**Background**

Drainage contractors and town sewer departments need to see the inside of buried pipes without digging. They need a tethered pipe inspection camera crawler: a wheeled vehicle that is set down at a manhole, drives into the pipe and sends pictures to a console. The reel and console exist already.

**Goals**

- Work in round pipes from 200 mm bore upward.
- Hold the camera within 10 mm of the pipe's axis in any bore from 200 to 500 mm. The operator changes its height from the console, and the view stays level with the vehicle.
- Keep that height when power fails.
- Face any point of the pipe wall square on, and follow a joint round again and again without turning back.
- Show the tether behind the vehicle.
- Drive at 25 m/min or more, and pull 60 N of tether drag on wet concrete (friction 0.5).
- Cross steps of 10 mm at displaced joints.
- Let the user change the camera head on site without opening a sealed space.

**Constraints**

- Mass up to 17 kg. Length up to 650 mm with the camera lowered, so that it turns into the pipe from a manhole.
- The tether gives 48 V and carries data on the same pair: 250 W in steady driving, with short peaks up to 10 A.
- Sealed to IP68, in sewage and grit. A leak must show at the console before it does harm.
- A stuck vehicle is hauled out backwards with 2,000 N.
- The camera's front will run into obstacles. It should take a push of 1,000 N there with the camera lowered.
- 150 a year. It is a mid-priced professional tool: cost matters, but a vehicle lost in a pipe costs more.
- Processes and suppliers are open.

**Design reasoning**

## What a 200 mm pipe leaves

I start with 100 mm wheels, 167 mm over the hubs. In a 200 mm pipe the tyres' outer edges touch first, and the pipe's axis then lies 72 mm above the wheels' lowest line: 5.5 + √(100² − 74.5²). The crown is at 172 mm, and the hub caps clear the wall by about 3 mm.

In a 500 mm pipe the axis is at √(250² − 66.5²) = 241 mm. The camera must therefore rise 169 mm, on an arm that folds into the 65 mm between the deck at 107 and the crown.

| Choice | Taken | Rejected, and why |
|---|---|---|
| Wheels | Six, 112 apart, with 12 mm between tyres | Four on the same 224 base leave 157 mm of belly that a ridge over 13 mm can ground; the middle pair cuts this to two gaps of 45 |
| Drive | One motor and gear train a side | A motor per wheel gives the one wheel that grips a third of its side's torque |
| Lift | Two pairs of parallel links | A column needs three or more sliding stages in grit; a single arm tips the camera |
| Lift gear | Worm | Spur gears need a separate brake |
| Looking round | Endless roll, then tilt | A wired roll has to unwind |

## Two motors that won't lie abreast

The gear trains leave 52 mm between them, and two 36 mm motors need 72. They lie end to end, 3 mm either side of the centre line, and reach 140 mm each way, which sets the hull's 301 mm length. Each turns its middle axle through 16:32 bevel gears. Module 2 gears of 28 teeth, with idlers, carry the drive to the outer wheels. The speed is 208 / 2 = 104 rpm, or 32.7 m/min on a flat floor.

Grip sets the pull, not torque: 15 kg × 9.81 × 0.5 = 74 N. Steering is by different speeds left and right.

## Raising the camera and keeping it level

Links of 270 mm swing from 2.5° to 52°, and raise the head by 270 × (0.788 − 0.044) = 201 mm. Its axis moves from 76 to 277 mm.

Near the bottom, gravity asks for 2.5 kg × 9.81 × 0.27 + 1 kg × 9.81 × 0.135 = 7.9 N m. The worm's lead angle is atan(1.5 / 18) = 4.8°, so it holds while friction stays above about 0.08. Greased bronze on steel at rest gives about 0.1.

An 80 N gas spring on the left adds 1.7 N m at the bottom, balances the arm near 28° and overbalances it higher up. It spares the worm in mid-range. The price is that the play changes sides there.

| Axis | Needed | Motor and gears give |
|---|---|---|
| Drive, each side | 60 N × 0.05 m / 2 = 1.5 N m | 3.3 × 2 × 0.9 = 6 N m |
| Lift | 7.9 N m | 1.2 × 1.6 × 24 × 0.4 = 18 N m; rated 15 |
| Roll | About 0.1 N m, estimated | 0.2 × 3 × 0.85 = 0.5 N m |
| Tilt | About 0.04 N m, estimated | 0.045 × 30 × 0.4 = 0.5 N m; rated 0.4 |

## A push on the folded arm

Folded, the upper and lower links' lines lie only 7.3 mm apart, while a frontal push acts 57 mm below the upper pivots. Alone, the lower pair would take 57 / 7.26 = 7.85 times the push. 1,000 N would put 3.9 kN into each lower link, and 6.85 / 2 = 3.4 kN on each lift shaft bearing, which bears about 1.5.

So a stop behind the carrier meets one in the nose, level with the head's axis. Their faces lean by 7 in 100, and part as the carrier rises and swings back. The carrier's stop is faced to leave 0.2 mm with the arm down. The links' own stretch lets the axis back by 7.85 × 0.062 + 6.85 × 0.052 = 0.84 mm per 1,000 N, so the stops meet at 240 N or less. Each lower link then has 0.9 kN and each shaft bearing 0.8, and the nose takes the rest.

An upward push on the camera's face draws the stops apart. 350 N there would put 350 × 186 / 7.26 / 2 = 4.5 kN into each link, and I size the pivots for that. The shaft bearings bear only about 120 N of such a push, but the crawler tips up at 147 × 150 / 472 = 47 N. The posts are 12 mm of hardened stainless steel, sunk 16 mm into deck and pod. Two M5 and two M4 bolts hold the pod, with the posts between the rows.

## Following a joint without unwinding

The head rolls on two angular-contact bearings, 71802, and its wires pass through a slip ring. The rear bearing takes a frontal push as thrust: a 6802 of the same size suits about 400 N, this one over 2,000. The camera tilts 100.9° each way, until its bezel meets the fork. A centred push of 1,000 N puts 500 N on each of its trunnions. The ball bearing on the wire side bears about 530, but one slim enough for the drive side only 270, so a brass bush sits there, with 500 / (8 × 2) = 31 MPa. Both axes have a tolerance ring that slips in a knock (0.7 and 0.5 N m) before the teeth suffer. Each has a Hall switch on the output side, so it finds zero again.

One 55 mm hexagon nut holds the head. A dowel enters its only hole before the thread can catch. Both connector inserts are potted and have O-rings, so head and carrier each stay tight when parted.

## Water, power and wires

Axles and lift shaft have double lip seals. The hull is charged with dry air to 0.3 bar, and a pressure sensor reports a fall. A humidity sensor watches the head.

A converter makes 24 V from the tether's 48. A power-line modem sends the data over the same pair; whether the converter's input needs a choke to let them through is to be worked out. An 8 mm cable with a plug at each end runs from deck to carrier in a free loop of about 250 mm. Leads to the deck have enough slack to be plugged in with it 60 mm above its seat.

The main bought parts are motors, bevel gears, worm wheels, bearings, seals, gas spring, slip ring, cameras, lamps, converter and modem.

## Pieces for 150 a year

Casting tools for the housings wouldn't pay at this volume, and welding would pull bores and seal faces out of line. I mill from solid, which asks for round inside corners: 8.5 mm in the hull's deep bay. Bare aluminium pits in sewage beside stainless steel, so the outer pieces need hard anodizing, which isn't in the model yet.

| Pieces | Material | Process |
|---|---|---|
| Hull, deck, nose, tail, motor mounts, lift frame and plate, carrier, pod, camera housing, tilt bracket, carrier lid and stop, fork covers and bezels | Aluminium 6061-T6 | Milled |
| Axle housings, rims, roll housing, fork | Aluminium 6061-T6 | Turned; milled, drilled or broached |
| Axles, pivot posts and pins | Stainless 420 | Turned, hardened, ground |
| Upper links | Stainless 304 | Milled |
| Lower links; head motor plates | Stainless 304 | Laser-cut; links reamed and bevelled |
| Handle | Stainless 304 | Bar cut, drilled and bent; grip welded |
| Hub caps, lift shaft, socket, nut, neck, trunnions, roll pinion, small turned pieces | Stainless 303 | Turned; flats milled, pinion hobbed |
| Drive and lift gears, lift worm | 42CrMo4 | Turned; gears hobbed, worm thread cut on the lathe, then hardened |
| Tilt worm | 16MnCr5 | Turned, case-hardened, ground |
| Roll gear; rod spacer, tilt bush | Brass C360 | Turned; gear hobbed |
| Tray, glass retainer | Aluminium 5052-H32 | Laser-cut; tray bent |
| Wire guide | PA12 | Printed from powder |
| Tyres; flat gaskets | NR; NBR | Moulded; laser-cut |
| Circuit boards | FR4 | Etched, reflowed |

Tyres are the exception to low volume: 900 a year justify a simple mould.

## Building and opening it

1. Idler pins, axle cartridges and gears go into the hull.
2. The motors slide in on their mounts. Dowels driven from above fix the bevel mesh.
3. Tray, boards, nose and tail follow, then the deck with its finished lift drive.
4. Wheels, links, carrier and gas spring go on, and the head last.

In service the head comes off at its nut. The arm cable unplugs under the deck and under the carrier's lid, without soldering.

## Check against the brief

| Target | Verdict |
|---|---|
| 200 mm pipe | Rigid parts met: 15 mm over the pod, 3 mm at the hubs. How the folded arm's cable loop lies is to be tested |
| Camera within 10 mm of the axis, level | Met: 4 mm high at 200 mm bore; the reach of 277 mm covers the 241 needed |
| Height held without power | To be tested with vibration; if the arm creeps, the lift motor needs a brake |
| Face any point, endless turning | Met: 100.9° and endless. Focus at about 57 mm from the wall is to be tested |
| View behind | Met by a lit rear camera |
| 25 m/min | Met: 29 at rated motor speed in a 200 mm pipe, where the tyres roll on a diameter of 89 mm |
| 60 N pull | To be tested; 74 N calculated |
| 10 mm step | To be tested for grip; 13 mm under the hull. How much pull a step leaves for the tether must be calculated first |
| Head change | Met: one nut, both halves sealed |
| 17 kg | Met by estimate: 15 kg |
| 650 mm long | Met: 580 with the tow eye |
| 250 W, 10 A | Met by calculation: (206 W for both drives at rated torque + 17 W electronics) / 0.93 = 240 W, and pulling 60 N takes only a quarter of that torque. Peak 372 W / 0.93 / 48 V = 8.3 A |
| IP68, leak warning | To be tested, at a depth and time to be agreed with the buyer. The charge balances 3 m of water; deeper, a leak raises the pressure, and the alarm must catch that too |
| 2,000 N haul | Met: the lower two M4 screws take 1,000 N each, 114 MPa. With a preload of 300 that makes 414 at most, and A4-80 yields at 600 |
| 1,000 N push | Met by calculation only for a centred push: the stops leave 0.8 kN on each lift shaft bearing, which bears about 1.5; the tilt bearings bear their 500 N each, and the rear roll bearing its 1,000 N. Missed at the edge of the bezel's face, 24 mm out: 1,000 × (34 + 24) / 68 = 0.85 kN on the wire side's tilt bearing, which bears about 0.53. A bush or a stronger bearing must replace it, and the roll bearings' load from such a push be worked out. Whether grit binds the stops as the arm folds is to be tested |
| Mid-range cost | Not costed: suppliers' prices and the buyer's limit are still to be asked for |

Just above the stops, the arm bears a push alone. The lower links have little to spare there, which is the price of links that fold so close together: a crash at full speed puts up to 3.6 kN into each, and with freely pinned ends they buckle at about 4.3. Their bushes hold the ends squarer than that, but this needs a test, and thicker links if they bow.

The lift shaft bearings are weaker. Such a crash puts about 3.1 kN on each, which bears about 1.5. With the links' lines 8.5 mm apart at that height, a frontal push of 1.5 × 2 / (57 / 8.5 − 1) = 0.53 kN is their limit, so a crash there can dent them. Stronger ones are still to be found.

The crawler must not be picked up by its arm. That puts 15 × 9.81 × 0.27 = 40 N m on a lift rated for 15, so the hull and nose have threaded lifting points. Bare threads give a hand nothing to hold, so a handle comes in the box. Two bows of 20 × 5 mm stainless bar reach over the folded arm, one from the hull's points and one from the nose's, each on two M6 thumb screws. A grip 110 mm long is welded between their tops, 250 mm above the wheels' lowest line.

By rough masses, the folded crawler balances (2.5 kg × 255 − 12.5 kg × 6) / 15 kg = 38 mm ahead of the middle axle. The lifting points lie 62 and 168 mm ahead of it, so the bows lean back by about 75 mm. That brings the grip's middle to 40 mm ahead, and the crawler hangs level. The handle comes off before the arm rises, so the model leaves it out.

design.py (build123d, millimetres) builds the pieces and their assembly, and ends with product, the parts list, where each made piece names the folder of its shop programs. Its other words: bodies: what moves as one, the first standing still; joins: how the copies of a body hold; joints: a tree, each at 0 in the pose drawn; stops: copies that meet at the end of a range; loops: pins that close a linkage; couples: gears, screws, belts and cables; rolls: how it runs on the floor; cables: drawn only; order: each copy with the way it comes from, and how far; show: about six seconds of the product at work; along: threaded on before the wire is fixed; yearly: how many are made in a year; spec: the ratings, loads, sizes and flows of such a product; drives: what moves each axis; tools: tool points with their payload. Part 1 of 4:

FILE: design.py
"""Six-wheel sewer inspection crawler with an electric lift and a roll-and-tilt camera head. It faces -x."""
import math

from build123d import *


# Coarse pitch, clearance hole and socket head of each screw size (ISO 261, 273, 4762)
PITCH = {1.6: 0.35, 2: 0.4, 2.5: 0.45, 3: 0.5, 4: 0.7, 5: 0.8, 6: 1, 10: 1.5}
CLEAR = {1.6: 1.8, 2: 2.3, 2.5: 2.8, 3: 3.4, 4: 4.5, 5: 5.5}
HEAD = {1.6: 3, 2: 3.8, 2.5: 4.5, 3: 5.5, 4: 7, 5: 8.5}
SLIP, RUN = 0.02, 0.05  # what comes off a shaft for a sliding and a running fit
PRESS = 0.01  # by which a bearing's seat is tight
PIN_PRESS = 0.03  # by which a pressed pin or dowel is tight
PIN_D, PIN_L = 3, 12  # ISO 2338 dowels, pressed half their length into one piece and sliding in the other
SEAL_W, SEAL_DEEP = 2, 1.15  # groove for a 1.5 mm O-ring cord
FINE_SEAL_W, FINE_SEAL_DEEP = 1.3, 0.78  # groove for a 1 mm cord
GASKET, SHEET, BACKLASH = 0.5, 1.52, 0.1

# Hull
HULL_FRONT, HULL_REAR, HULL_HALF, HULL_BOTTOM = -146, 155, 47, 13
DECK_TOP, DECK_SEAT, SHOULDER = 107, 98.5, 10
DECK_FRONT, DECK_REAR, DECK_HALF = -136, 140, 45
BAY_FRONT, BAY_REAR, BAY_HALF, BAY_FLOOR, BAY_R = -124, 128, 35, 18, 8.5
PORT_TOP, PORT_R, PORT_DEEP = 87, 5, 31  # the open ends
RIBS_X, RIB_W, RIB_TOP = (-84, -28, 28, 84), 14, 25
SCREW_Y = 41
DECK_SCREWS = [(x, s * SCREW_Y) for x in (-131.5, -37, 49, 135) for s in (-1, 1)] + [(-131.5, 0), (135, 0)]
DECK_SCREW_Z = 101
NOSE_SCREWS = [(s * SCREW_Y, z) for z in (93, 57) for s in (-1, 1)]
TAIL_SCREWS = [(s * SCREW_Y, z) for z in (91, 26) for s in (-1, 1)]
NOSE_TOP_SCREW = (0, 96)
LUG_X, LUG_Z, LUG_R, LUG_OUT = -62, 89.5, 7, 60
EYE_X, EYE_Z, EYE_R, EYE_Y = -141, 113, 5, (24, 36)
NOSE_FRONT, NOSE_WALL, TROUGH_HALF, TROUGH_FLOOR, TROUGH_R = -183, 4, 36.5, 42, 28
FLUTES, FLUTE_L = [(s * (TROUGH_HALF - 0.8), 66) for s in (-1, 1)], 30
BOSS_X, BOSS_Z, BOSS_D, BOSS_EDGE, LUG_SINK, NOSE_SEAM = -168, 82, 12, 0.7, 7, 0.4
TAIL_END, TAIL_SEAM = 175, 0.8
TETHER_Z, TOW_Z, REAR_CAMERA_AT, VALVE_AT = 59, 26, (-22, 76), (22, 76)  # the tow eye's ring turns clear of the connector
TAIL_PORTS = [(16, (0, TETHER_Z)), (16, REAR_CAMERA_AT), (8, VALVE_AT), (10, (0, TOW_Z))]  # thread and place
HUMP_FRONT, HUMP_REAR, HUMP_HALF, HUMP_TOP, HUMP_EDGE = -34, 124, 26, 144, 5
CHEEK_Y = 37
GROOVE_PITCH, GROOVE_W, GROOVE_DEEP = 7.8, 4.2, 2.5
GLAND_X, GLAND_SEAT = -58, 106
BRICK_X, BRICK_Y, BRICK_H = -102, GROOVE_PITCH / 2, 10.4  # its screws go up into the ribs between the grooves
BRICK_HOLES = [(x, y) for x in (-13.1, 13.1) for y in (-23.6, 23.6)]  # of a quarter brick

# Wheels and their drive; an axle's sizes run outward from the centre plane
WHEEL_D, AXLE_Z, AXLE_PITCH, AXLE_D = 100, 50, 112, 12
TYRE_IN, TYRE_CROWN, TYRE_OUT, TYRE_BORE, TREADS = 58, 63.5, 74.5, 69, 24
HUB_D, HUB_FACE, HUB_SCREW_R, HUB_HOLE_R, HUB_PHASE = 75, 83.5, 30.5, 19, 9
RIM_IN, RIM_OUT = 67, 78
TYRE_LUGS, TYRE_LUG_D, TYRE_STRETCH = 10, 6, 0.7
GEAR_M, GEAR_Z, GEAR_IN, GEAR_OUT, IDLER_SEAL = 2, 28, 26, 34, 41
GEAR_D, GEAR_EDGE = GEAR_M * (GEAR_Z + 2), 1  # the tips' chamfer takes them clear of the round corners between the hull's ribs
AXLE_BEARINGS, HOUSING_D, HOUSING_END, HOUSING_SCREW_R = (35.5, 50), 34, 66, 20.5
BEVEL_M, BEVEL_Z, BEVEL_IN, MOTOR_Y, MOTOR_X = 1.25, (16, 32), 12, -3, -34
MOTOR_FLAT, MOTOR_BOSS = 3, 15.8  # flat of the drive motor's 8 shaft, and the pilot round it
PINION_HUB, PINION_BEARING, PINION_SCREW = 12, 22, 29.3  # a bearing close behind the bevel pinion's teeth takes their load off the gearhead
KEY_W, KEY_SEAT, KEYWAY = 4, 3.5, 7.8  # DIN 6885 key 4 x 4 on a 12 shaft
WHEEL_HEX, WHEEL_HEX_D = 13, 14.4  # across flats and corners; the peak of 8 N m presses on the rim with 38 MPa
CLIP_W = 1.1  # DIN 471 groove
MOUNT_HALF, MOUNT_BASE, MOUNT_TOP, MOUNT_RING = 23, 30, 71, -91
MOUNT_SCREWS, MOUNT_BOLTS, MOUNT_BOLT_Z = [(-83, 19)], [(-27.5, -18), (-27.5, 18)], 64.5
MOUNT_DOWELS, MOUNT_FOOT = [(-30.5, 11), (-83, -22.5)], 25.5  # they set each bevel pinion on its wheel's apex
BOARD_POSTS = [(x, y) for x in (MOUNT_RING, MOTOR_X, -MOTOR_X) for y in (-18, 18)]
BOARD_X, BOARD_HALF, POST_H, PCB = (-97, 42), 24, 3, 1.6
# The tray is a trough for boards and leads, whose brims roof both gear trains; where they are notched, the lift frame does
TRAY_T, TRAY_BEND, TRAY_END, TRAY_HALF, TRAY_BRIM, TRAY_ROOF = 0.91, 1, 142, 24.4, 34.3, 81
TRAY_NOTCH, TRAY_NOTCH_Z, TRAY_MOUTH, TRAY_MOUTH_HALF = (51, 120.5), 79.5, 124, 11
SADDLES, SADDLE_HOLE, LANE_Z = [(x, y) for x in (65, 121) for y in (-18.4, 18.4)], 3.2, 76.5  # they keep the leads in two lanes under the lift frame
BRIDGES, PAD_SIDE = [(-76, 4.7), (15.5, -4.7)], 15  # each drive bridge sheds 4.6 W through vias, a pad, the tray and the mounts to the hull
SOCKET_PEGS = [(x + s * 16.6, y) for s, (x, _) in zip((-1, 1), BRIDGES) for y in (-5.35, 5.35)]  # of Micro-Fit 3.0 headers
MODEM_HOLES, SENSOR_HOLES = [(0, -18), (0, 18)], [(-7, 0), (7, 0)]
SOCKETS = {"supply": (-68, 16), "left motor": (-97, 0), "right motor": (36.5, 0), "lift motor": (-20, 0), "arm": (-74, -19), "modem": (5, 18), "lift sensor": (22, 18), "rear camera": (23, -18)}  # on the control board
# Mated, the XT30 reaches 24 along the board from its place and a Micro-Fit 7.6; the XH stands 9.8 high, a PH 8 and the DF11 7.3

# Lift
SHAFT_X, SHAFT_Z, SHAFT_END = 96, 121, 51.5
LINK_L, LINK_T, LINK_EDGE, LINK_FLAT, LIFT_ANGLE, LIFT_RANGE = 270, 4.76, 0.8, 72, 39, (2.5, 52)
LOWER_DX, LOWER_DZ = -29, -6
UPPER_Y, LOWER_Y, CLAMP_Y = 28.5, 53, (38.5, 51)
PIVOT_D, JOURNAL_L, CAP_H, CAP_SINK = 8, 6.1, 4, 8.4
# Folded, the links lie 7.3 apart: 350 N upward on the camera's face would put 4.5 kN into each lower link, as 1.1 kN straight on it would without the stops, and a crash at full speed with the arm just above them up to 3.6.
# At 4.5 kN a post bends with 490 MPa of the 800 that it bears, and presses on its seat with 260 and on its bush with 120.
POST_D, POST_Y, PIVOT_PIN_Y, PIVOT_THREAD = 12, 21, 13.4, 7.5  # the lower links' posts and the upper links' pins are pressed to the floors of their seats
SPRING_AT, SPRING_Y, SPRING_EYE_T = (109, 3), -42.5, 5
EYE_L, SPRING_TUBE_L, SPRING_STROKE = 18, 92, 70
PINCH_U, SLIT_U, SLIT, TIE_HOLES = 10.3, 15.5, 1.6, (136, 210)
LINK_NOTCH_AT, LINK_NOTCH_D = (244, -13), 14
# The throated wheel bears on the hardened worm along lines: about 290 MPa as it lifts the head, and 460 at the rated torque
WORM_M, WORM_D, WORM_HALF, WHEEL_Z, WHEEL_W, WHEEL_OUTSIDE = 1.5, 18, 9, 24, 14, 40
WHEEL_HUB_D, WHEEL_HUB_END = 25, 18
WORM_Z = SHAFT_Z - (WORM_D + WORM_M * WHEEL_Z) / 2
SPUR_Z, SPUR_X = (20, 32), (62, 68)  # module 1
SPUR_HUB, SPUR_SCREW = (7, 8), 4  # the hubs' lengths, and from a hub's end to its set screw; the pinion's hub ends clear of the worm wheel
SPUR_SCREW_AT = [SPUR_X[1] - SPUR_X[0] + hub - SPUR_SCREW for hub in SPUR_HUB]
LIFT_MOTOR_Z = WORM_Z + sum(SPUR_Z) / 2
PLATE_X, PLATE_HALF, FRAME_BOTTOM, WORM_BEARINGS, WORM_WAY_IN = (52, 61), 14, 80.5, (54, 111), 23
GEAR_ROOM, WORM_ROOM = 35.4, 24
WORM_SHIM = 0.5  # picked from 0.3 to 0.7, so that the worm's bearings have 0.02 to 0.05 of end float
HUMP_ROOF, WHEEL_ROOF = 4, 2.5
FRAME_SCREWS, FRAME_SCREW_Z = [(x, y) for x in (76, 108) for y in (-27.5, 27.5)], 88
FRAME_DOWELS = [(85, -27.5), (99, 27.5)]  # they set the worm in its wheel's middle plane
PAN_END, PAN_HALF, PAN_BOTTOM, PAN_WALL = 70.5, 13, 74.8, 1.4  # a pan under the lift frame shuts the lift gear in
LEAD_GROOVE_Y, LEAD_GROOVE_END, LEAD_GROOVE_FLOOR = (19, 23), 85, 96  # the lift sensor's lead passes the gear in it, roofed by the deck
PLATE_SCREWS, PLATE_DOWELS = [(-21, 92), (21, 92)], [(-28.5, 92), (28.5, 92)]
SHAFT_BEARING, SHAFT_BELLY_D, SHAFT_COLLAR_D, SHAFT_LAND = 22.5, 15, 19, 1.5  # the wheel lies between the collar and a spacer, which take its 210 N of side force
SHAFT_CLIP, SHAFT_BELLY_END = SHAFT_BEARING + 6, WHEEL_HUB_END - 0.5
LINK_KEYS = [(39.5, 49.5), (-49.5, -39.5)]
BELLY_KEY, BELLY_KEY_W, BELLY_KEY_SEAT, BELLY_KEYWAY = (-5, 15), 5, 4.5, 9.8  # DIN 6885 key 5 x 5 on a 15 shaft
SENSOR_AT = (SHAFT_X, 17)

# Carrier and pod, about the head's axis at the carrier's front face
UPPER_PIVOT = (19, 57)
LOWER_PIVOT = (UPPER_PIVOT[0] + LOWER_DX, UPPER_PIVOT[1] + LOWER_DZ)
CARRIER_T, CARRIER_R, CARRIER_WAIST, TOWER_HALF, TOWER_T, TOWER_TOP = 21, 33, 35, 27.4, 29, 69
# With the arm down, a stop behind the carrier backs the head on one in the nose. Their faces lean, so that they part as the carrier rises and swings back
CARRIER_DOWN = (SHAFT_X - LINK_L * math.cos(math.radians(LIFT_RANGE[0])) - UPPER_PIVOT[0], SHAFT_Z + LINK_L * math.sin(math.radians(LIFT_RANGE[0])) - UPPER_PIVOT[1])
STOP_T, STOP_GAP, STOP_HALF, STOP_ENDS, STOP_LEAN, STOP_SEAT, STOP_SCREWS = 7, 0.2, 20, (-6, 6), 0.07, 2, [(-15, 0), (15, 0)]
DUCT_X, DUCT_D, CARRIER_GLAND_Z, TOWER_BEVEL = 11, 14, 52, 4.5
PLUG_WAY, WIRE_ROOM, POD_WIRE_HOLE = 13, 22, 6  # the arm cable's plug, 11.2 across its corners, and the lamps' pass their holes ready crimped
ARM_CONNECTOR, ARM_CONNECTOR_AT, LAMP_CONNECTOR, LAMP_CONNECTOR_AT = (5, 10, 16), (DUCT_X, 0, 17), (3.2, 4.4, 11), (6.8, 0, 39)  # mated pairs in the duct
LID_T, LID_HALF, LID_NECK, LID_ENDS, LID_SCREWS = 4, 16, 10, (-4, 14.5), [(11, 0), (1, 11), (1, -11)]
POD_ARC, POD_R, POD_SWEEP, POD_BACK, POD_FACE, POD_TOP_HOLE = 63.5, 17.5, 24, -23, -30, (-12, 5)
EAR_Y, EAR_Z, EAR_R = 44, 58.5, 5.5
POD_SPOT_D, POD_SPOT_Y = 14, 37  # spot faces in the pod's sloping flanks, on which the posts' seats start square
POD_SCREWS = [(s * y, z) for y, z in ((13, 74.5), (12, 49.3), (EAR_Y, EAR_Z)) for s in (-1, 1)]
POD_WIRE_Z = 61.5
POD_BOLTS = [(s * 12.5, POD_WIRE_Z) for s in (-1, 1)]
POD_TIES, POD_TIE_SEAT = [(s * 16, 48) for s in (-1, 1)], 24  # the posts lie between both rows, so nothing prises: 3.5 kN on each M5, 1 on each M4
SOCKET_L, SOCKET_SCREW_R, COUPLING_THREAD, COUPLING_PITCH, NUT_AF, NUT_END = 12, 16, 42, 1.5, 55, 22
# The spigot enters first, then the dowel, then the thread: unless the dowel finds its one hole, the nut can't catch
SPIGOT_L, DOWEL_OUT, THREAD_GRIP = 9.8, 9, 7.5
DOWEL_D, DOWEL_L, DOWEL_R, SOCKET_DEEP, SOCKET_PILOT, SOCKET_SINK = 4, 16, 15, 10, 8, 3.1
INSERT_D, INSERT_KEY_R = 16, 7.2  # each connector insert lies on a shoulder, and a set screw in its key hole clocks and keeps it
INSERT_WAY_IN = 16.6  # the plug's O-ring passes the set screw's hole unsqueezed
POD_GLASS, LAMP_DEEP = (25, 2), 5

# Head, about the point where the roll and tilt axes cross
HEAD_REACH, ROLL, TILT, TILT_STOP = 128, 57, 64, 100.9
SOCKET_FACE = HEAD_REACH - SOCKET_L
INSERT_SEATS, INSERT_SCREWS = (SOCKET_FACE - 2, HEAD_REACH + SOCKET_PILOT - 1), (SOCKET_FACE + 7.2, HEAD_REACH + 5.3)  # of plug and receptacle
INSERT_SEALS = (SOCKET_FACE, HEAD_REACH)  # both inserts are potted and have an O-ring, so head and carrier are each tight alone
HEAD_R, ARM_IN, ARM_OUT, ARM_R = 47.5, 29.1, 36.5, 29.5
FORK_THROAT, WEDGE_END, FORK_REAR, FORK_EDGE = 46, 70, 87, 3
COVER_SCREWS = [(x, s * 27) for x in (-3, 34, 75) for s in (-1, 1)] + [(-26.2, 0), (81, 0)]
COVER_SCREW_Y = 38.5
ARM_POCKET_R, ARM_POCKET_END, ARM_FLOOR = 20, 72, 31
HOLLOW_HALF, HOLLOW_DEEP = 17.7, 6.3  # in the covers
WIRE_X, WIRE_HOLE, NECK_BORE, TRUNNION_BORE = 63, 12, 10, 9  # each lead passes with its plug on
CAVITY_D, CAVITY_END, CAVITY_FLOOR, ROLL_SCREW_R = 59, 50, 48, 35
ROLL_M, ROLL_Z, ROLL_GEAR_X, ROLL_HUB_L, ROLL_CLIP, ROLL_BEARINGS = 0.8, (14, 42), (53.5, 56.5), 3.3, 54.6, (62, 82)
ROLL_MOTOR_X, ROLL_BAY_END, ROLL_SEAL_X, ROLL_REAR, ROLL_LAND, ROLL_PILOT = 58.5, 93, 90, 94.5, 20, 30
ROLL_MOTOR_R = ROLL_M * sum(ROLL_Z) / 2
ROLL_HOME_X, TILT_HOME_X = 74.5, 19
NECK_END, NECK_MOUTH = 52.4, 1.2
SLIP_RING_X, ROTOR_END, ROTOR_D, ROTOR_FLAT = 91, 88, 5, 2
HEAD_LEAD_D, HEAD_LEAD_BEND, HEAD_LEAD_X, CAVITY_LANE = 2.6, 8, 49.5, 26.7  # the slip ring's eight wires of 0.8
GUIDE_D, GUIDE_BORE, GUIDE_X, GUIDE_HALF, GUIDE_LEG, GUIDE_FOOT, GUIDE_SLIT = 9, 7, (48.2, 51.8), 2.8, (18.3, 28), 1.5, 2
GUIDE_SCREWS = [(21, -5), (21, 5)]
N20_GEARBOX, N20_CAN, N20_ENCODER, N20_SCREW_R, N20_SINK = {"Roll": 12.5, "Tilt": 9}, 15, 6, 4.5, 3.4
RING_T, ROLL_RING_L, TILT_RING_L = 0.75, 6, 5  # tolerance rings, which let a knocked head slip before its gears strip
TILT_M, TILT_Z, TILT_WORM_D, TILT_Y = 0.5, 30, 7, 37
# The tilt wheel is throated too, and its worm hardened: about 100 MPa as it tilts, 330 at the rated torque, and 370 as the ring slips
TILT_W, TILT_OUTSIDE, TILT_HUB_END, TILT_BACKLASH, TILT_WORM_HALF = 3, 16.3, 4, 0.05, 3
TILT_JOURNAL, TILT_WORM_CLIP, TILT_WORM_END, TILT_SOCKET = 5, 9.5, 11.3, 3.5
# On the drive side and on the wire side: trunnion, its lip seal, its bearing's seat, and the boss round that
TRUNNION_D, TILT_SEAL_D, TILT_SEAT_D, TILT_BOSS_D, TILT_BOSS_Y = (8, 12), (12, 16), (12, 18), (15, 21), (34.6, ARM_OUT)
TILT_SEAL_Y, TILT_BEARING_Y = ARM_IN + 0.5, 32.7
TRUNNION_CLIPS, TRUNNION_TIPS = (TILT_Y + TILT_HUB_END + 0.1, TILT_BEARING_Y + 4.1), (2.4, 3.2)
TILT_WORM_Z = (TILT_M * TILT_Z + TILT_WORM_D) / 2
BRACKET_Y, BRACKET_HALF, BRACKET_REAR, BRACKET_TOP, BRACKET_LEDGE = (31.4, 42.6), 8.9, 12.5, 17.2, -10
BRACKET_SCREWS, TILT_PLATE_SCREWS = [(-5.5, -13.3), (7.5, -13.3)], [(-2.8, 0.8), (2.8, 0.8)]
TILT_MOTOR_X = BRACKET_REAR + SHEET
HEAD_BOARD_POSTS, HEAD_BOARD_Y = [(17, -13), (41, 13)], 35
HEAD_BOARD_X, HEAD_BOARD_HALF, LED_WIRES = (13, 54), 17.3, (17.3, 0)
HEAD_SOCKETS = {"supply": -10.4, "roll": 1, "tilt": 11.4, "camera": -4.5, "LEDs": 3.5}
CAMERA_R, CAMERA_HALF, FACE_X, BEZEL_T, BEZEL_EDGE, FLANGE_END, CAMERA_REAR = 40, 27.5, -39, 8, 3.5, -22, 26
CAMERA_FRONT = FACE_X + BEZEL_T + GASKET
WINDOW_D, LEDS = 29, [(y, s * z) for y, z in ((-17.5, 25), (0, 29), (17.5, 25)) for s in (-1, 1)]
BEZEL_SCREWS = [(a * y, b * z) for y, z in ((24.7, 12.5), (12.5, 35.2)) for a in (-1, 1) for b in (-1, 1)]
CAMERA_RIBS = [(FLANGE_END + 6 * k, 35 - 2 * k) for k in range(8)]
ZOOM_SCREWS, LED_BOARD_SCREWS, RECESS_X = [(0, -24), (0, 24)], [(y, z) for y in (-9.5, 9.5) for z in (-22, 22)], -24.5
GLASS, LENS_D, LENS_FLANGE = (36, 3), 8.5, (11, 1.5)  # diameters and thicknesses
RETAINER_X = FACE_X + BEZEL_T - SHEET
CAMERA_WALL, COLLAR_T, COLLAR_D, COLLAR_FLAT, LENS_HOLE = 21.5, 2, 19, 7, 26
PLUG_X, PLUG_Z = 6.6, 22.5

X, Y, Z = Vector(1, 0, 0), Vector(0, 1, 0), Vector(0, 0, 1)
BASE = (Align.CENTER, Align.CENTER, Align.MIN)
CUT, KEEP = Mode.SUBTRACT, Mode.INTERSECT


def polar(r, degrees):
    return r * math.cos(math.radians(degrees)), r * math.sin(math.radians(degrees))


def ring_of(r, count, phase=0):
    return [polar(r, phase + 360 * k / count) for k in range(count)]


def side(y):
    """The plane at that y, for sketches in (x, z); it faces -y."""
    return Plane.XZ.offset(-y)


def outline(*corners):
    """A polygon; a corner's third number is its radius."""
    with BuildSketch() as sketch:
        with BuildLine():
            Polyline(*[c[:2] for c in corners], close=True)
        make_face()
        for c in corners:
            if len(c) > 2:
                fillet(sketch.vertices().sort_by_distance((*c[:2], 0))[0], c[2])
    return Sketch([f if f.normal_at().Z > 0 else -f for f in sketch.faces()])


def oblong(u0, u1, v0, v1, r=0):
    return outline(*[(u, v, r) if r else (u, v) for u, v in ((u0, v0), (u1, v0), (u1, v1), (u0, v1))])


def disc(u, v, d):
    return Sketch([Face(Wire.make_circle(d / 2, Plane((u, v, 0))))])


def grown(shape, by):
    return Sketch([Face(shape.face().outer_wire().offset_2d(by))])


def band(shape, inner, outer):
    return grown(shape, outer) - grown(shape, inner)


def pad(plane, shape, amount, mode=Mode.ADD):
    """Extrudes a flat shape from a plane, along the plane's normal."""
    extrude(plane * shape, amount, dir=plane.z_dir, mode=mode)


def turned(*corners, mode=Mode.ADD, plane=Plane.XY):
    """Revolves (diameter, z) corners about the plane's normal; a corner's third number is its chamfer."""
    points = []
    for before, c, after in zip(corners[-1:] + corners[:-1], corners, corners[1:] + corners[:1]):
        here = Vector(c[0] / 2, c[1])
        points += [tuple(here + (Vector(n[0] / 2, n[1]) - here).normalized() * c[2])[:2] for n in (before, after)] if len(c) > 2 else [(here.X, here.Y)]
    revolve(plane * (Plane.XZ * outline(*points)), Axis(plane.origin, plane.z_dir), mode=mode)


def holes(points, along, *steps, sink=0):
    """Holes from those points: steps of (diameter, depth), and a 90 degree countersink of diameter sink."""
    with Locations(*[Plane(p, z_dir=along) for p in points]):
        for d, depth in steps:
            Cylinder(d / 2, depth, align=BASE, mode=CUT)
        if sink:
            Cone(sink / 2, steps[0][0] / 2, (sink - steps[0][0]) / 2, align=BASE, mode=CUT)


def tapped(points, along, size, depth, run_out=2.5, sink=0):
    holes(points, along, (size, depth), (round(size - PITCH[size], 2), depth + run_out * PITCH[size]), sink=sink)


def dowel_seats(points, along):
    holes(points, along, (PIN_D - PIN_PRESS, PIN_L / 2), (PIN_D - 0.2, PIN_L / 2 + 1.5))


def hex_outline(af):
    return outline(*ring_of(af / math.sqrt(3), 6))


def hexagon(af, z0, z1, mode=Mode.ADD):
    pad(Plane.XY.offset(z0), hex_outline(af), z1 - z0, mode)


def keyway(z0, z1, width=KEY_W, to=KEYWAY):
    pad(Plane.XY.offset(z0), oblong(-width / 2, width / 2, 0, to), z1 - z0, CUT)


def keyseat(z0, z1, width=KEY_W, floor=KEY_SEAT):
    with BuildSketch(side(floor)) as slot:
        with Locations((0, (z0 + z1) / 2)):
            SlotOverall(z1 - z0, width, rotation=90)
    extrude(slot.sketch, -5, mode=CUT)


def clip_groove(d, z0, z1):
    """Profile corners of a DIN 471 groove in a shaft of diameter d, with z rising."""
    root = {5: 4.8, 8: 7.6, 10: 9.6, 12: 11.5, 15: 14.3}[round(d)]
    return (d, z0), (root, z0), (root, z1), (d, z1)


def flank(m, z, backlash, r):
    """Half the angle that an involute tooth of 20 degrees spans at radius r."""
    involute = lambda a: math.tan(a) - a
    base = m * z / 2 * math.cos(math.radians(20))
    return math.degrees((math.pi * m / 2 - backlash) / (m * z) + involute(math.radians(20)) - involute(math.acos(min(base / r, 1))))


def teeth(m, z, backlash):
    """A spur gear's outline, with a tooth on +x."""
    root, tip = m * (z / 2 - 1.25), m * (z / 2 + 1)
    low = max(root, m * z / 2 * math.cos(math.radians(20)))
    edges = []
    for k in range(z):
        at = lambda r, way, k=k: polar(r, 360 * k / z + way * flank(m, z, backlash, r))
        for way in (-1, 1):
            edges.append(Edge.make_three_point_arc(at(low, way), at((low + tip) / 2, way), at(tip, way)))
            if low > root:
                edges.append(Edge.make_line(at(root, way), at(low, way)))
        edges.append(Edge.make_three_point_arc(at(tip, -1), at(tip, 0), at(tip, 1)))
        edges.append(Edge.make_three_point_arc(at(root, 1), polar(root, 360 * (k + 0.5) / z), at(root, -1, k + 1)))
    face = Face(Wire(edges))
    return Sketch([face if face.normal_at().Z > 0 else -face])


def worm_groove(m):
    """Depth of a worm's groove, and its width at the root."""
    return 2.25 * m, math.pi * m / 2 - 2.5 * m * math.tan(math.radians(20))


def worm_thread(m, d, turns):
    """Cuts a right-handed single-start groove that crosses +x at z = 0, for so many turns to each side."""
    lead, (deep, root) = math.pi * m, worm_groove(m)
    r0, mouth = d / 2 + m - deep, root / 2 + (deep + 0.1) * math.tan(math.radians(20))
    section = Plane.XZ * outline((r0, -root / 2), (r0 + deep + 0.1, -mouth), (r0 + deep + 0.1, mouth), (r0, root / 2))
    one = Solid.sweep(section.face(), Wire([Edge.make_helix(lead, lead, d / 2)]), is_frenet=True)
    for k in range(-turns, turns):
        add(Pos(0, 0, k * lead) * one, mode=CUT)


# ---------------------------------------------------------------- chassis

def hull_section():
    top = HULL_HALF - SHOULDER
    return outline((-HULL_HALF, HULL_BOTTOM), (HULL_HALF, HULL_BOTTOM), (HULL_HALF, DECK_TOP - SHOULDER), (top, DECK_TOP), (-top, DECK_TOP), (-HULL_HALF, DECK_TOP - SHOULDER))


def bay():
    return oblong(BAY_FRONT, BAY_REAR, -BAY_HALF, BAY_HALF, BAY_R)


def port():
    return oblong(-BAY_HALF, BAY_HALF, BAY_FLOOR, PORT_TOP, PORT_R)


def end_cap_seat(x, way):
    """The pilot that enters the hull's open end, and the O-ring groove round it."""
    pad(Plane.YZ.offset(x), grown(port(), -0.1), way * 2)
    pad(Plane.YZ.offset(x), band(port(), 0.8, 0.8 + SEAL_W), -way * SEAL_DEEP, CUT)


def make_hull():
    with BuildPart() as hull:
        pad(Plane.YZ.offset(HULL_FRONT), hull_section(), HULL_REAR - HULL_FRONT)
        pad(Plane.XY.offset(DECK_SEAT), oblong(DECK_FRONT, DECK_REAR, -50, 50), 10, CUT)
        # Gas spring eyes and lifting lugs
        eye = oblong(EYE_X - EYE_R, EYE_X + EYE_R, DECK_TOP, EYE_Z) + disc(EYE_X, EYE_Z, 2 * EYE_R)
        lug = oblong(LUG_X - LUG_R, LUG_X + LUG_R, LUG_Z, LUG_Z + LUG_R) + disc(LUG_X, LUG_Z, 2 * LUG_R)
        for s in (-1, 1):
            pad(side(s * EYE_Y[1]), eye, s * (EYE_Y[1] - EYE_Y[0]))
            holes([(EYE_X, s * EYE_Y[1], EYE_Z)], -s * Y, (5, 12))
            pad(side(s * LUG_OUT), lug, s * (LUG_OUT - HULL_HALF))
            tapped([(LUG_X, s * LUG_OUT, LUG_Z)], -s * Y, 6, 12, sink=LUG_SINK)
            # Seats of the axle housings and idler pins
            for x in (-AXLE_PITCH, 0, AXLE_PITCH):
                holes([(x, s * HULL_HALF, AXLE_Z)], -s * Y, (HOUSING_D, 13), sink=HOUSING_D + 1.6)
                tapped([(x + u, s * HULL_HALF, AXLE_Z + v) for u, v in ring_of(HOUSING_SCREW_R, 3, 90)], -s * Y, 3, 7)
            holes([(x * AXLE_PITCH / 2, s * HULL_HALF, AXLE_Z) for x in (-1, 1)], -s * Y, (12, 13), sink=15.6)
        # Bay, with cross ribs between the gears, and the open ends
        pad(Plane.XY.offset(RIB_TOP), bay(), DECK_SEAT - RIB_TOP, CUT)
        stations = [BAY_FRONT, *[x + s * RIB_W / 2 for x in RIBS_X for s in (-1, 1)], BAY_REAR]
        for x0, x1 in zip(stations[::2], stations[1::2]):
            pad(Plane.XY.offset(BAY_FLOOR), oblong(x0, x1, -BAY_HALF, BAY_HALF, BAY_R), RIB_TOP - BAY_FLOOR, CUT)
        pad(Plane.YZ.offset(HULL_FRONT), port(), PORT_DEEP, CUT)
        pad(Plane.YZ.offset(HULL_REAR), port(), -PORT_DEEP - 6, CUT)
        pad(Plane.XY.offset(DECK_SEAT), band(bay(), 1, 1 + SEAL_W), -SEAL_DEEP, CUT)
        tapped([(x, y, DECK_SEAT) for x, y in DECK_SCREWS], -Z, 3, 6.5)
        tapped([(s * x, s * y, RIB_TOP) for x, y in MOUNT_SCREWS + MOUNT_BOLTS for s in (-1, 1)], -Z, 4, 6.5)
        dowel_seats([(s * x, s * y, RIB_TOP) for x, y in MOUNT_DOWELS for s in (-1, 1)], -Z)
        tapped([(HULL_FRONT, y, z) for y, z in NOSE_SCREWS + [NOSE_TOP_SCREW]], X, 3, 7)
        tapped([(HULL_REAR, y, z) for y, z in TAIL_SCREWS], -X, 4, 10)
    return hull.part


def make_deck():
    with BuildPart() as deck:
        pad(Plane.YZ.offset(DECK_FRONT + 0.1), hull_section() & oblong(-DECK_HALF, DECK_HALF, DECK_SEAT, DECK_TOP), DECK_REAR - DECK_FRONT - 0.2)
        # Hump over the lift drive, with the cheeks that carry the arm
        with BuildPart() as hump:
            pad(Plane.XY.offset(DECK_TOP), oblong(HUMP_FRONT, HUMP_REAR, -HUMP_HALF, HUMP_HALF, HUMP_EDGE + 1), HUMP_TOP - DECK_TOP)
            chamfer(hump.edges().group_by(Axis.Z)[-1], HUMP_EDGE)
        x, z, r = SHAFT_X + LOWER_DX, SHAFT_Z + LOWER_DZ, 15.5
        cheek = outline((x - 20, DECK_SEAT + 1), (x - 20, DECK_TOP), (x - 12, DECK_TOP, 3.5), (x - 12, z + 11, 3), (SHAFT_X - r, z + 11, 3.5), (SHAFT_X - r, SHAFT_Z + r, 6),
                        (SHAFT_X + r, SHAFT_Z + r, r), (SHAFT_X + r, DECK_TOP, 3.5), (SHAFT_X + r + 8, DECK_TOP), (SHAFT_X + r + 8, DECK_SEAT + 1))
        pad(side(CHEEK_Y), cheek, 2 * CHEEK_Y)
        # Cooling grooves; the outer pair runs on beside the hump
        for k in range(-4, 5):
            end = x - 22 if abs(k) == 4 else GLAND_X - 12 if abs(k) < 2 else HUMP_FRONT - 3.5
            pad(Plane.XY.offset(DECK_TOP), oblong(DECK_FRONT - 5, end, k * GROOVE_PITCH - GROOVE_W / 2, k * GROOVE_PITCH + GROOVE_W / 2, 2.05), -GROOVE_DEEP, CUT)
        holes([(u, v, DECK_TOP) for u, v in DECK_SCREWS], -Z, (CLEAR[3], 9), (6, DECK_TOP - DECK_SCREW_Z))
        holes([(GLAND_X, 0, DECK_TOP)], -Z, (16, 9), (16 + 2 * FINE_SEAL_W, DECK_TOP - GLAND_SEAT + FINE_SEAL_DEEP), (23, DECK_TOP - GLAND_SEAT))  # M16 x 1.5 gland
        # Room for the lift drive, its bearing seats, and the converter's holes
        half = [(HUMP_FRONT + 4, 18, 6), (x + 6, 18), (x + 14, 21, 6), (HUMP_REAR - 4, 21, 6)]
        pad(Plane.XY.offset(DECK_SEAT), outline(*half, *[(c[0], -c[1], *c[2:]) for c in half[::-1]]), HUMP_TOP - HUMP_ROOF - DECK_SEAT, CUT)
        pad(Plane.XY.offset(DECK_SEAT), oblong(SHAFT_X - 14, SHAFT_X + 14, -10, 10, 6), HUMP_TOP - WHEEL_ROOF - DECK_SEAT, CUT)
        for s in (-1, 1):
            holes([(SHAFT_X, s * CHEEK_Y, SHAFT_Z)], -s * Y, (24 - PRESS, CHEEK_Y - SHAFT_BEARING), (21, 17), sink=25)
            holes([(x, s * CHEEK_Y, z)], -s * Y, (POST_D, CHEEK_Y - POST_Y), sink=POST_D + 0.6)
        tapped([(u, v, DECK_SEAT) for u, v in FRAME_SCREWS], Z, 4, 7)
        dowel_seats([(u, v, DECK_SEAT) for u, v in FRAME_DOWELS], Z)
        tapped([(BRICK_X + u, BRICK_Y + v, DECK_SEAT) for u, v in BRICK_HOLES], Z, 3, 4.4, 1.5)
    return deck.part


def trough():
    return outline((-TROUGH_HALF, DECK_TOP + 9), (-TROUGH_HALF, TROUGH_FLOOR, TROUGH_R), (TROUGH_HALF, TROUGH_FLOOR, TROUGH_R), (TROUGH_HALF, DECK_TOP + 9))


def stop_face(x, z=0):
    """The lower and upper end of a stop's leaning face, which crosses the head's axis at (x, z)."""
    return [(x + STOP_LEAN * v, z + v) for v in STOP_ENDS]


def make_nose():
    length = HULL_FRONT - NOSE_FRONT
    with BuildPart() as nose:
        pad(Plane.YZ.offset(NOSE_FRONT), hull_section(), length)
        chamfer(nose.edges().group_by(Axis.X)[-1], NOSE_SEAM)
        pad(Plane.YZ.offset(NOSE_FRONT), trough(), length - NOSE_WALL, CUT)
        # Stop for the carrier, on the trough's rear wall
        wall = HULL_FRONT - NOSE_WALL + 1
        low, high = stop_face(CARRIER_DOWN[0] + CARRIER_T + STOP_T + STOP_GAP, CARRIER_DOWN[1])
        pad(side(STOP_HALF), outline(low, high, (wall, high[1]), (wall, low[1])), 2 * STOP_HALF)
        # Hollow chin under the trough, between two sloping skids
        chin = oblong(-42, 42, 0, 51, 3.5) - grown(trough(), 3.5)
        with BuildSketch(Plane.YZ.offset(NOSE_FRONT)) as hollow:
            add(chin)
            fillet([v for v in hollow.vertices().group_by(Axis.Y)[-1] if abs(v.X) < 37], 3.3)
        extrude(hollow.sketch, length - NOSE_WALL, dir=X, mode=CUT)
        pad(side(50), outline((NOSE_FRONT, HULL_BOTTOM), (HULL_FRONT - NOSE_WALL, HULL_BOTTOM), (NOSE_FRONT, 38)), 100, CUT)
        for s in (-1, 1):
            turned((0, HULL_HALF), (BOSS_D, HULL_HALF), (BOSS_D, LUG_OUT, BOSS_EDGE), (0, LUG_OUT), plane=Plane((BOSS_X, 0, BOSS_Z), z_dir=s * Y))
            holes([(BOSS_X, s * LUG_OUT, BOSS_Z)], -s * Y, (6, 25), sink=LUG_SINK)  # M6
        holes([(NOSE_FRONT, y, z) for y, z in FLUTES], X, (5, FLUTE_L))
        holes([(NOSE_FRONT, y, z) for y, z in NOSE_SCREWS], X, (CLEAR[3], length), (6.2, length - 10))
        holes([(HULL_FRONT - NOSE_WALL, *NOSE_TOP_SCREW)], X, (CLEAR[3], NOSE_WALL), (6.2, 2))
        end_cap_seat(HULL_FRONT, 1)
    return nose.part


def make_tail():
    length = TAIL_END - HULL_REAR
    with BuildPart() as tail:
        pad(Plane.YZ.offset(HULL_REAR), hull_section(), length)
        chamfer(tail.edges().group_by(Axis.X)[0], TAIL_SEAM)
        for s in (-1, 1):
            pad(Plane.XY.offset(DECK_TOP), oblong(HULL_REAR, TAIL_END, s * 15 - 2.1, s * 15 + 2.1), -3, CUT)
        # Pocket, and threads for the M16 x 1 connector and camera, M8 x 1 valve and M10 tow eye
        end_cap_seat(HULL_REAR, -1)
        pad(Plane.YZ.offset(HULL_REAR - 2), oblong(-31, 31, 37, 84.5, 6), 14, CUT)
        for d, at in TAIL_PORTS:
            holes([(TAIL_END, *at)], -X, (d, length + 2), (d + 2 * SEAL_W, SEAL_DEEP))
        holes([(TAIL_END, y, z) for y, z in TAIL_SCREWS], -X, (CLEAR[4], length), (8, length - 12))
    return tail.part


# ---------------------------------------------------------------- wheels

def housing_screws():
    return ring_of(HOUSING_SCREW_R, 3, 90)


def make_axle_housing():
    d, seat, inner, outer = HOUSING_D - 2 * SLIP, 28 - PRESS, AXLE_BEARINGS[0] + 8, AXLE_BEARINGS[1]
    with BuildPart() as housing:
        turned((seat, BAY_HALF, 0.4), (d, BAY_HALF, 0.8), (d, 43.8), (d - 2.3, 43.8), (d - 2.3, 43.8 + SEAL_W), (d, 43.8 + SEAL_W), (d, HULL_HALF), (48, HULL_HALF), (48, 51, 0.5), (HOUSING_D, 51),
               (HOUSING_D, HOUSING_END, 0.5), (seat, HOUSING_END, 0.6), (seat, outer), (23, outer), (23, inner), (seat, inner))
        holes([(u, v, 51) for u, v in housing_screws()], -Z, (CLEAR[3], 4))
    return housing.part


def axle(gear_face):
    d, land = AXLE_D, AXLE_BEARINGS[1] + 8
    with BuildPart() as shaft:
        turned((0, gear_face - 2.5), (d, gear_face - 2.5, 0.5), *clip_groove(d, gear_face - CLIP_W, gear_face), (d, land), (15, land, 0.5), (15, RIM_IN - 0.3), (WHEEL_HEX_D, RIM_IN),
               (WHEEL_HEX_D, RIM_OUT, 0.9), *clip_groove(d, RIM_OUT, RIM_OUT + CLIP_W)[1:], (d, HUB_FACE, 0.5), (0, HUB_FACE))
        keyseat(*inner_key(gear_face))
        pad(Plane.XY.offset(RIM_IN), disc(0, 0, 16) - hex_outline(WHEEL_HEX - 2 * RUN), RIM_OUT - RIM_IN, CUT)
        tapped([(0, 0, HUB_FACE)], -Z, 6, 9)
    return shaft.part


def inner_key(gear_face):
    return (27, 35) if gear_face == GEAR_IN else (15, 35)


def make_short_axle():
    return axle(GEAR_IN)


def make_long_axle():
    return axle(BEVEL_IN)


def train_teeth():
    """The toothed disc of an axle gear or idler, its tips chamfered on both faces."""
    pad(Plane.XY.offset(GEAR_IN), teeth(GEAR_M, GEAR_Z, BACKLASH), GEAR_OUT - GEAR_IN)
    turned((0, GEAR_IN), *[(GEAR_D + 2 * GEAR_EDGE, z, 2 * GEAR_EDGE) for z in (GEAR_IN, GEAR_OUT)], (0, GEAR_OUT), mode=KEEP)


def make_axle_gear():
    with BuildPart() as gear:
        train_teeth()
        pad(Plane.XY.offset(GEAR_OUT), disc(0, 0, 17), AXLE_BEARINGS[0] - GEAR_OUT)
        holes([(0, 0, GEAR_IN)], Z, (AXLE_D + SLIP, 10), sink=12.6)
        keyway(GEAR_IN, AXLE_BEARINGS[0])
    return gear.part


def make_idler():
    with BuildPart() as gear:
        train_teeth()
        holes([(0, 0, GEAR_IN)], Z, (12, 8), sink=12.6)
    return gear.part


def make_idler_pin():  # its seat is reamed from outside, so its head lies flush in the hull's side
    d, fit, root = 10 - RUN, 12.05, 12 - 2 * SEAL_DEEP
    with BuildPart() as pin:
        turned((0, GEAR_IN - 2.5), (d, GEAR_IN - 2.5, 0.5), *clip_groove(d, GEAR_IN - 0.1 - CLIP_W, GEAR_IN - 0.1), (d, GEAR_OUT + 0.1), (fit, GEAR_OUT + 0.1, 0.4), (fit, IDLER_SEAL), (root, IDLER_SEAL),
               (root, IDLER_SEAL + SEAL_W), (fit, IDLER_SEAL + SEAL_W), (fit, HULL_HALF - 1.775), (15, HULL_HALF - 0.3), (15, HULL_HALF), (0, HULL_HALF))
    return pin.part


def tyre_lugs():
    """Ribs inside the tyre, which lie in the rim's notches and carry the drive. The tyre is stretched on, and the hub cap keeps it there."""
    return Sketch() + [disc(u, v, TYRE_LUG_D) for u, v in ring_of(TYRE_BORE / 2 + 1, TYRE_LUGS, HUB_PHASE + 180 / TYRE_LUGS)]


def make_rim():
    with BuildPart() as rim:
        turned((52, TYRE_IN - 1.5, 0.5), (HUB_D, TYRE_IN - 1.5, 0.4), (HUB_D, TYRE_IN), (TYRE_BORE, TYRE_IN), (TYRE_BORE, TYRE_OUT, 0.8), (24 - RUN, TYRE_OUT), (24 - RUN, RIM_OUT, 0.5),
               (WHEEL_HEX - 0.1, RIM_OUT), (WHEEL_HEX - 0.1, RIM_IN, 0.3), (52, RIM_IN))
        hexagon(WHEEL_HEX, RIM_IN, RIM_OUT, CUT)
        pad(Plane.XY.offset(TYRE_IN), tyre_lugs(), TYRE_OUT - TYRE_IN, CUT)
        tapped([(u, v, TYRE_OUT) for u, v in ring_of(HUB_SCREW_R, 5, HUB_PHASE + 36)], -Z, 3, 7)
    return rim.part


def make_hub_cap():
    with BuildPart() as cap:
        turned((24, TYRE_OUT, 0.4), (HUB_D, TYRE_OUT), (HUB_D, TYRE_OUT + 1.4, 0.4), (71, TYRE_OUT + 1.4), (52, HUB_FACE), (12.4, HUB_FACE, 0.4), (12.4, RIM_OUT + 2), (24, RIM_OUT + 2))
        holes([(u, v, HUB_FACE) for u, v in ring_of(HUB_SCREW_R, 5, HUB_PHASE + 36)], -Z, (CLEAR[3], 10), (6.2, HUB_FACE - TYRE_OUT - 2))
        holes([(u, v, HUB_FACE) for u, v in ring_of(HUB_HOLE_R, 5, HUB_PHASE)], -Z, (5, 10))  # M5, for larger wheels
    return cap.part


def make_tyre():
    with BuildPart() as tyre:
        turned((TYRE_BORE - TYRE_STRETCH, TYRE_IN), (WHEEL_D - 7, TYRE_IN), (WHEEL_D, TYRE_CROWN - 2), (WHEEL_D, TYRE_CROWN + 3), (WHEEL_D - 11, TYRE_OUT), (TYRE_BORE - TYRE_STRETCH, TYRE_OUT))
        pad(Plane.XY.offset(TYRE_IN), tyre_lugs(), TYRE_OUT - TYRE_IN)
        for way, deep, phase in ((1, 4.5, 0), (-1, 3, 180 / TREADS)):
            with BuildSketch(Plane.XY.offset(TYRE_CROWN + way * 0.5)) as grooves:
                with PolarLocations(WHEEL_D / 2, TREADS, phase):
                    RectangleRounded(2 * deep, 3.8, 1)
            extrude(grooves.sketch, way * 12, mode=CUT)
    return tyre.part


def face_screws():
    """The four M3 holes on a 26 circle in a gearmotor's face."""
    return ring_of(13, 4, 45)


def make_motor_mount():
    front = -PINION_BEARING
    with BuildPart() as mount:
        pad(Plane.XY.offset(RIB_TOP), oblong(MOUNT_RING - 3, front, -MOUNT_FOOT, MOUNT_HALF), MOUNT_BASE - RIB_TOP)
        for x, ends in ((MOTOR_X, (MOTOR_X - 4, front)), (MOUNT_RING, (MOUNT_RING - 3, MOUNT_RING + 3))):
            pad(Plane.XY.offset(MOUNT_BASE), oblong(*ends, -MOUNT_HALF, MOUNT_HALF), MOUNT_TOP - MOUNT_BASE)
            tapped([(x, y, MOUNT_TOP) for y in (-18, 18)], -Z, 3, 6.3)
        holes([(MOUNT_RING - 3, MOTOR_Y, AXLE_Z)], X, (36.2, MOTOR_X - MOUNT_RING + 3))
        # The pinion's bearing and the motor's pilot lie in one bore; the set screw is reached from above
        holes([(front, MOTOR_Y, AXLE_Z)], -X, (21 - PRESS, 5), (18, 9), (MOTOR_BOSS + 2 * SLIP, front - MOTOR_X), sink=21.6)
        holes([(-PINION_SCREW, MOTOR_Y, MOUNT_TOP)], -Z, (4, MOUNT_TOP - AXLE_Z))
        holes([(front, MOTOR_Y + u, AXLE_Z + v) for u, v in face_screws()], -X, (CLEAR[3], front - MOTOR_X))
        holes([(x, y, MOUNT_BASE) for x, y in MOUNT_SCREWS], -Z, (CLEAR[4], MOUNT_BASE - RIB_TOP))
        holes([(x, y, MOUNT_TOP) for x, y in MOUNT_BOLTS], -Z, (CLEAR[4], MOUNT_TOP - RIB_TOP), (7.5, MOUNT_TOP - MOUNT_BOLT_Z))
        # The dowels are driven from above, once the pinion has slid into mesh
        holes([(x, y, RIB_TOP) for x, y in MOUNT_DOWELS], Z, (PIN_D + SLIP, PIN_L))
        holes([(*MOUNT_DOWELS[0], MOUNT_TOP)], -Z, (CLEAR[PIN_D], MOUNT_TOP - RIB_TOP - PIN_L))
    return mount.part


def board_outline():
    return oblong(*BOARD_X, -BOARD_HALF, BOARD_HALF, 3)


def flat_piece(shape, thickness, points=(), d=0):
    with BuildPart() as piece:
        pad(Plane.XY, shape, thickness)
        if points:
            holes([(u, v, 0) for u, v in points], Z, (d, thickness))
    return piece.part


def tray_openings():
    """A mouth at each end for the motors' leads, and the holes of screws and saddles."""
    mouths = [oblong(s * TRAY_MOUTH, s * (TRAY_END + 9), -TRAY_MOUTH_HALF, TRAY_MOUTH_HALF, 5) for s in (-1, 1)]
    screws = BOARD_POSTS + [(u - MOUNT_RING, v) for u, v in MODEM_HOLES]
    return Sketch() + [*mouths, *[disc(x, y, CLEAR[3]) for x, y in screws], *[disc(x, y, SADDLE_HOLE) for x, y in SADDLES]]


def make_tray():
    t, r, roof = TRAY_T, TRAY_BEND, TRAY_ROOF - MOUNT_TOP
    half = [(TRAY_HALF + t, 0, r + t), (TRAY_HALF + t, roof, r), (TRAY_BRIM, roof), (TRAY_BRIM, roof + t), (TRAY_HALF, roof + t, r + t), (TRAY_HALF, t, r)]
    with BuildPart() as tray:
        pad(Plane.YZ.offset(-TRAY_END), outline(*half, *[(-c[0], *c[1:]) for c in half[::-1]]), 2 * TRAY_END)
        pad(Plane.XY.offset(TRAY_NOTCH_Z - MOUNT_TOP), oblong(*TRAY_NOTCH, -BAY_HALF, BAY_HALF), roof, CUT)
        pad(Plane.XY, tray_openings(), t, CUT)
    return tray.part


def make_control_board():
    return flat_piece(board_outline() - [disc(x, y, 3) for x, y in SOCKET_PEGS], PCB, BOARD_POSTS, 3.2)

# ---------------------------------------------------------------- lift


def make_lift_shaft():
    clip, collar, belly = SHAFT_CLIP + 1, SHAFT_LAND - SHAFT_BEARING, SHAFT_BELLY_END
    with BuildPart() as shaft:
        turned((0, -SHAFT_END), (12, -SHAFT_END, 0.6), *clip_groove(12, -clip, CLIP_W - clip), (12, -SHAFT_BEARING), (SHAFT_BELLY_D, -SHAFT_BEARING), (SHAFT_BELLY_D, collar), (SHAFT_COLLAR_D, collar, 0.5),
               (SHAFT_COLLAR_D, -WHEEL_W / 2, 0.3), (SHAFT_BELLY_D, -WHEEL_W / 2), (SHAFT_BELLY_D, belly, 0.5), (12, belly), *clip_groove(12, clip - CLIP_W, clip), (12, SHAFT_END, 0.6), (0, SHAFT_END))
        keyseat(*BELLY_KEY, BELLY_KEY_W, BELLY_KEY_SEAT)
        for ends in LINK_KEYS:
            keyseat(*ends)
    return shaft.part


def make_wheel_spacer():
    """Between the worm wheel's hub and the bearing's inner ring; it is faced to leave the wheel under 0.03 of float."""
    bore, land = 12 + SLIP, SHAFT_BEARING - SHAFT_LAND
    with BuildPart() as spacer:
        turned((bore, WHEEL_HUB_END, 0.3), (SHAFT_COLLAR_D, WHEEL_HUB_END), (SHAFT_COLLAR_D, land, 0.3), (SHAFT_BELLY_D, land), (SHAFT_BELLY_D, SHAFT_BEARING), (bore, SHAFT_BEARING))
    return spacer.part


def make_worm():
    """Along z, from the middle of its thread."""
    front, rear, gear = WORM_BEARINGS[0] - SHAFT_X, WORM_BEARINGS[1] - SHAFT_X, SPUR_X[1] + SPUR_HUB[1] + WORM_SHIM - SHAFT_X
    with BuildPart() as worm:
        turned((0, front), (8, front, 0.4), (8, gear), (11.4, gear, 0.3), (11.4, -WORM_HALF), (WORM_D + 2 * WORM_M, -WORM_HALF), (WORM_D + 2 * WORM_M, WORM_HALF), (11.4, WORM_HALF),
               (11.4, rear, 0.3), (8, rear), (8, rear + 7, 0.4), (0, rear + 7))
        worm_thread(WORM_M, WORM_D, 3)
        pad(side(3.5), oblong(-4, 4, gear - 7.5, gear - 1.5), -2, CUT)
    return worm.part


def spur_with_hub(z, bore, hub_d, hub, nose):
    """Module 1, from z = 0, with a hub for an M4 set screw on +y."""
    width = SPUR_X[1] - SPUR_X[0]
    with BuildPart() as gear:
        pad(Plane.XY, teeth(1, z, BACKLASH), width)
        pad(Plane.XY.offset(width), disc(0, 0, hub_d), hub)
        if nose:
            pad(Plane.XY, disc(0, 0, 11.4), -nose)
        holes([(0, 0, width + hub)], -Z, (bore + SLIP, 16), sink=bore + 0.8)
        holes([(0, hub_d / 2, width + hub - SPUR_SCREW)], -Y, (4, hub_d / 2))
    return gear.part


def make_lift_pinion():
    return spur_with_hub(SPUR_Z[0], 6, 15, SPUR_HUB[0], 0)


def make_lift_gear():
    return spur_with_hub(SPUR_Z[1], 8, 17, SPUR_HUB[1], SPUR_X[0] - PLATE_X[1])


def gear_pan():
    return oblong(-PAN_HALF, PAN_HALF, PAN_BOTTOM, FRAME_BOTTOM)


def lead_groove():
    near, far = LEAD_GROOVE_Y
    return outline((PLATE_X[1], near), (LEAD_GROOVE_END - 9, near), (LEAD_GROOVE_END, near - 3, 1.7), (LEAD_GROOVE_END, far, 1.7), (PLATE_X[1], far))


def make_lift_plate():
    thick, half = PLATE_X[1] - PLATE_X[0], PLATE_HALF
    with BuildPart() as plate:
        pad(Plane.YZ.offset(PLATE_X[0]), outline((-32, FRAME_BOTTOM, 2), (32, FRAME_BOTTOM, 2), (32, DECK_SEAT - 0.5, 1), (half, DECK_SEAT - 0.5, 3.5), (half, LIFT_MOTOR_Z + 16, 5), (-half, LIFT_MOTOR_Z + 16, 5),
                                                 (-half, DECK_SEAT - 0.5, 3.5), (-32, DECK_SEAT - 0.5, 1)), thick)
        pad(Plane.YZ.offset(PLATE_X[1]), gear_pan(), -PAN_WALL)
        pad(Plane.YZ.offset(PLATE_X[0]), oblong(*LEAD_GROOVE_Y, LEAD_GROOVE_FLOOR, DECK_TOP, 1.7), thick, CUT)
        holes([(PLATE_X[1], 0, WORM_Z)], -X, (22 - PRESS, PLATE_X[1] - WORM_BEARINGS[0]), (19, thick), sink=22.6)
        holes([(PLATE_X[1], 0, LIFT_MOTOR_Z)], -X, (16, thick))
        holes([(PLATE_X[1], u, LIFT_MOTOR_Z + v) for u, v in face_screws()], -X, (CLEAR[3], thick), (6, thick - 4))
        holes([(PLATE_X[1], y, z) for y, z in PLATE_SCREWS], -X, (CLEAR[4], thick))
        holes([(PLATE_X[1], y, z) for y, z in PLATE_DOWELS], -X, (PIN_D + SLIP, thick))
    return plate.part


def cradle(d):
    """A room round the worm's axis that is open upward."""
    return disc(0, WORM_Z, d) + oblong(-d / 2, d / 2, WORM_Z, WORM_Z + d)


def make_lift_frame():
    front, seat, rear = PLATE_X[1], WORM_BEARINGS[1], WORM_BEARINGS[1] + 8.5
    with BuildPart() as frame:
        pad(Plane.XY.offset(FRAME_BOTTOM), oblong(front, rear, -32, 32), DECK_SEAT - FRAME_BOTTOM)
        pad(Plane.XY.offset(DECK_SEAT), oblong(seat, rear, -13.5, 13.5), WORM_Z + 13 - DECK_SEAT)
        pad(Plane.YZ.offset(front), gear_pan(), PAN_END - front)
        pad(Plane.YZ.offset(front), cradle(GEAR_ROOM), PAN_END - PAN_WALL - front, CUT)
        pad(Plane.YZ.offset(front), cradle(WORM_ROOM), PAN_END + 4 - front, CUT)
        pad(Plane.XY.offset(FRAME_BOTTOM), oblong(PAN_END, seat, -WORM_ROOM / 2, WORM_ROOM / 2, 3.3), DECK_SEAT - FRAME_BOTTOM, CUT)
        pad(Plane.XY.offset(LEAD_GROOVE_FLOOR), lead_groove(), DECK_SEAT - LEAD_GROOVE_FLOOR, CUT)
        holes([(seat, 0, WORM_Z)], X, (22 - PRESS, 7), (19, 9))
        turned((0, -2), (WORM_WAY_IN, -2), (WORM_WAY_IN, 0), (WORM_WAY_IN - 2, 0.6), (0, 0.6), mode=CUT, plane=Plane((seat, 0, WORM_Z), z_dir=X))  # a drill's cone leads the bearing in
        holes([(x, y, FRAME_BOTTOM) for x, y in FRAME_SCREWS], Z, (CLEAR[4], DECK_SEAT - FRAME_BOTTOM), (7.5, FRAME_SCREW_Z - FRAME_BOTTOM))
        tapped([(front, y, z) for y, z in PLATE_SCREWS], X, 4, 9.3)
        dowel_seats([(front, y, z) for y, z in PLATE_DOWELS], X)
        holes([(x, y, DECK_SEAT) for x, y in FRAME_DOWELS], -Z, (PIN_D + SLIP, DECK_SEAT - FRAME_BOTTOM), sink=PIN_D + 0.8)
        tapped([(SENSOR_AT[0] + u, SENSOR_AT[1], DECK_SEAT) for u in (-7, 7)], -Z, 2, 5)
    return frame.part


def link_bush_seat(u, y, way):
    holes([(u, y, 0)], way * Y, (10, LINK_T))
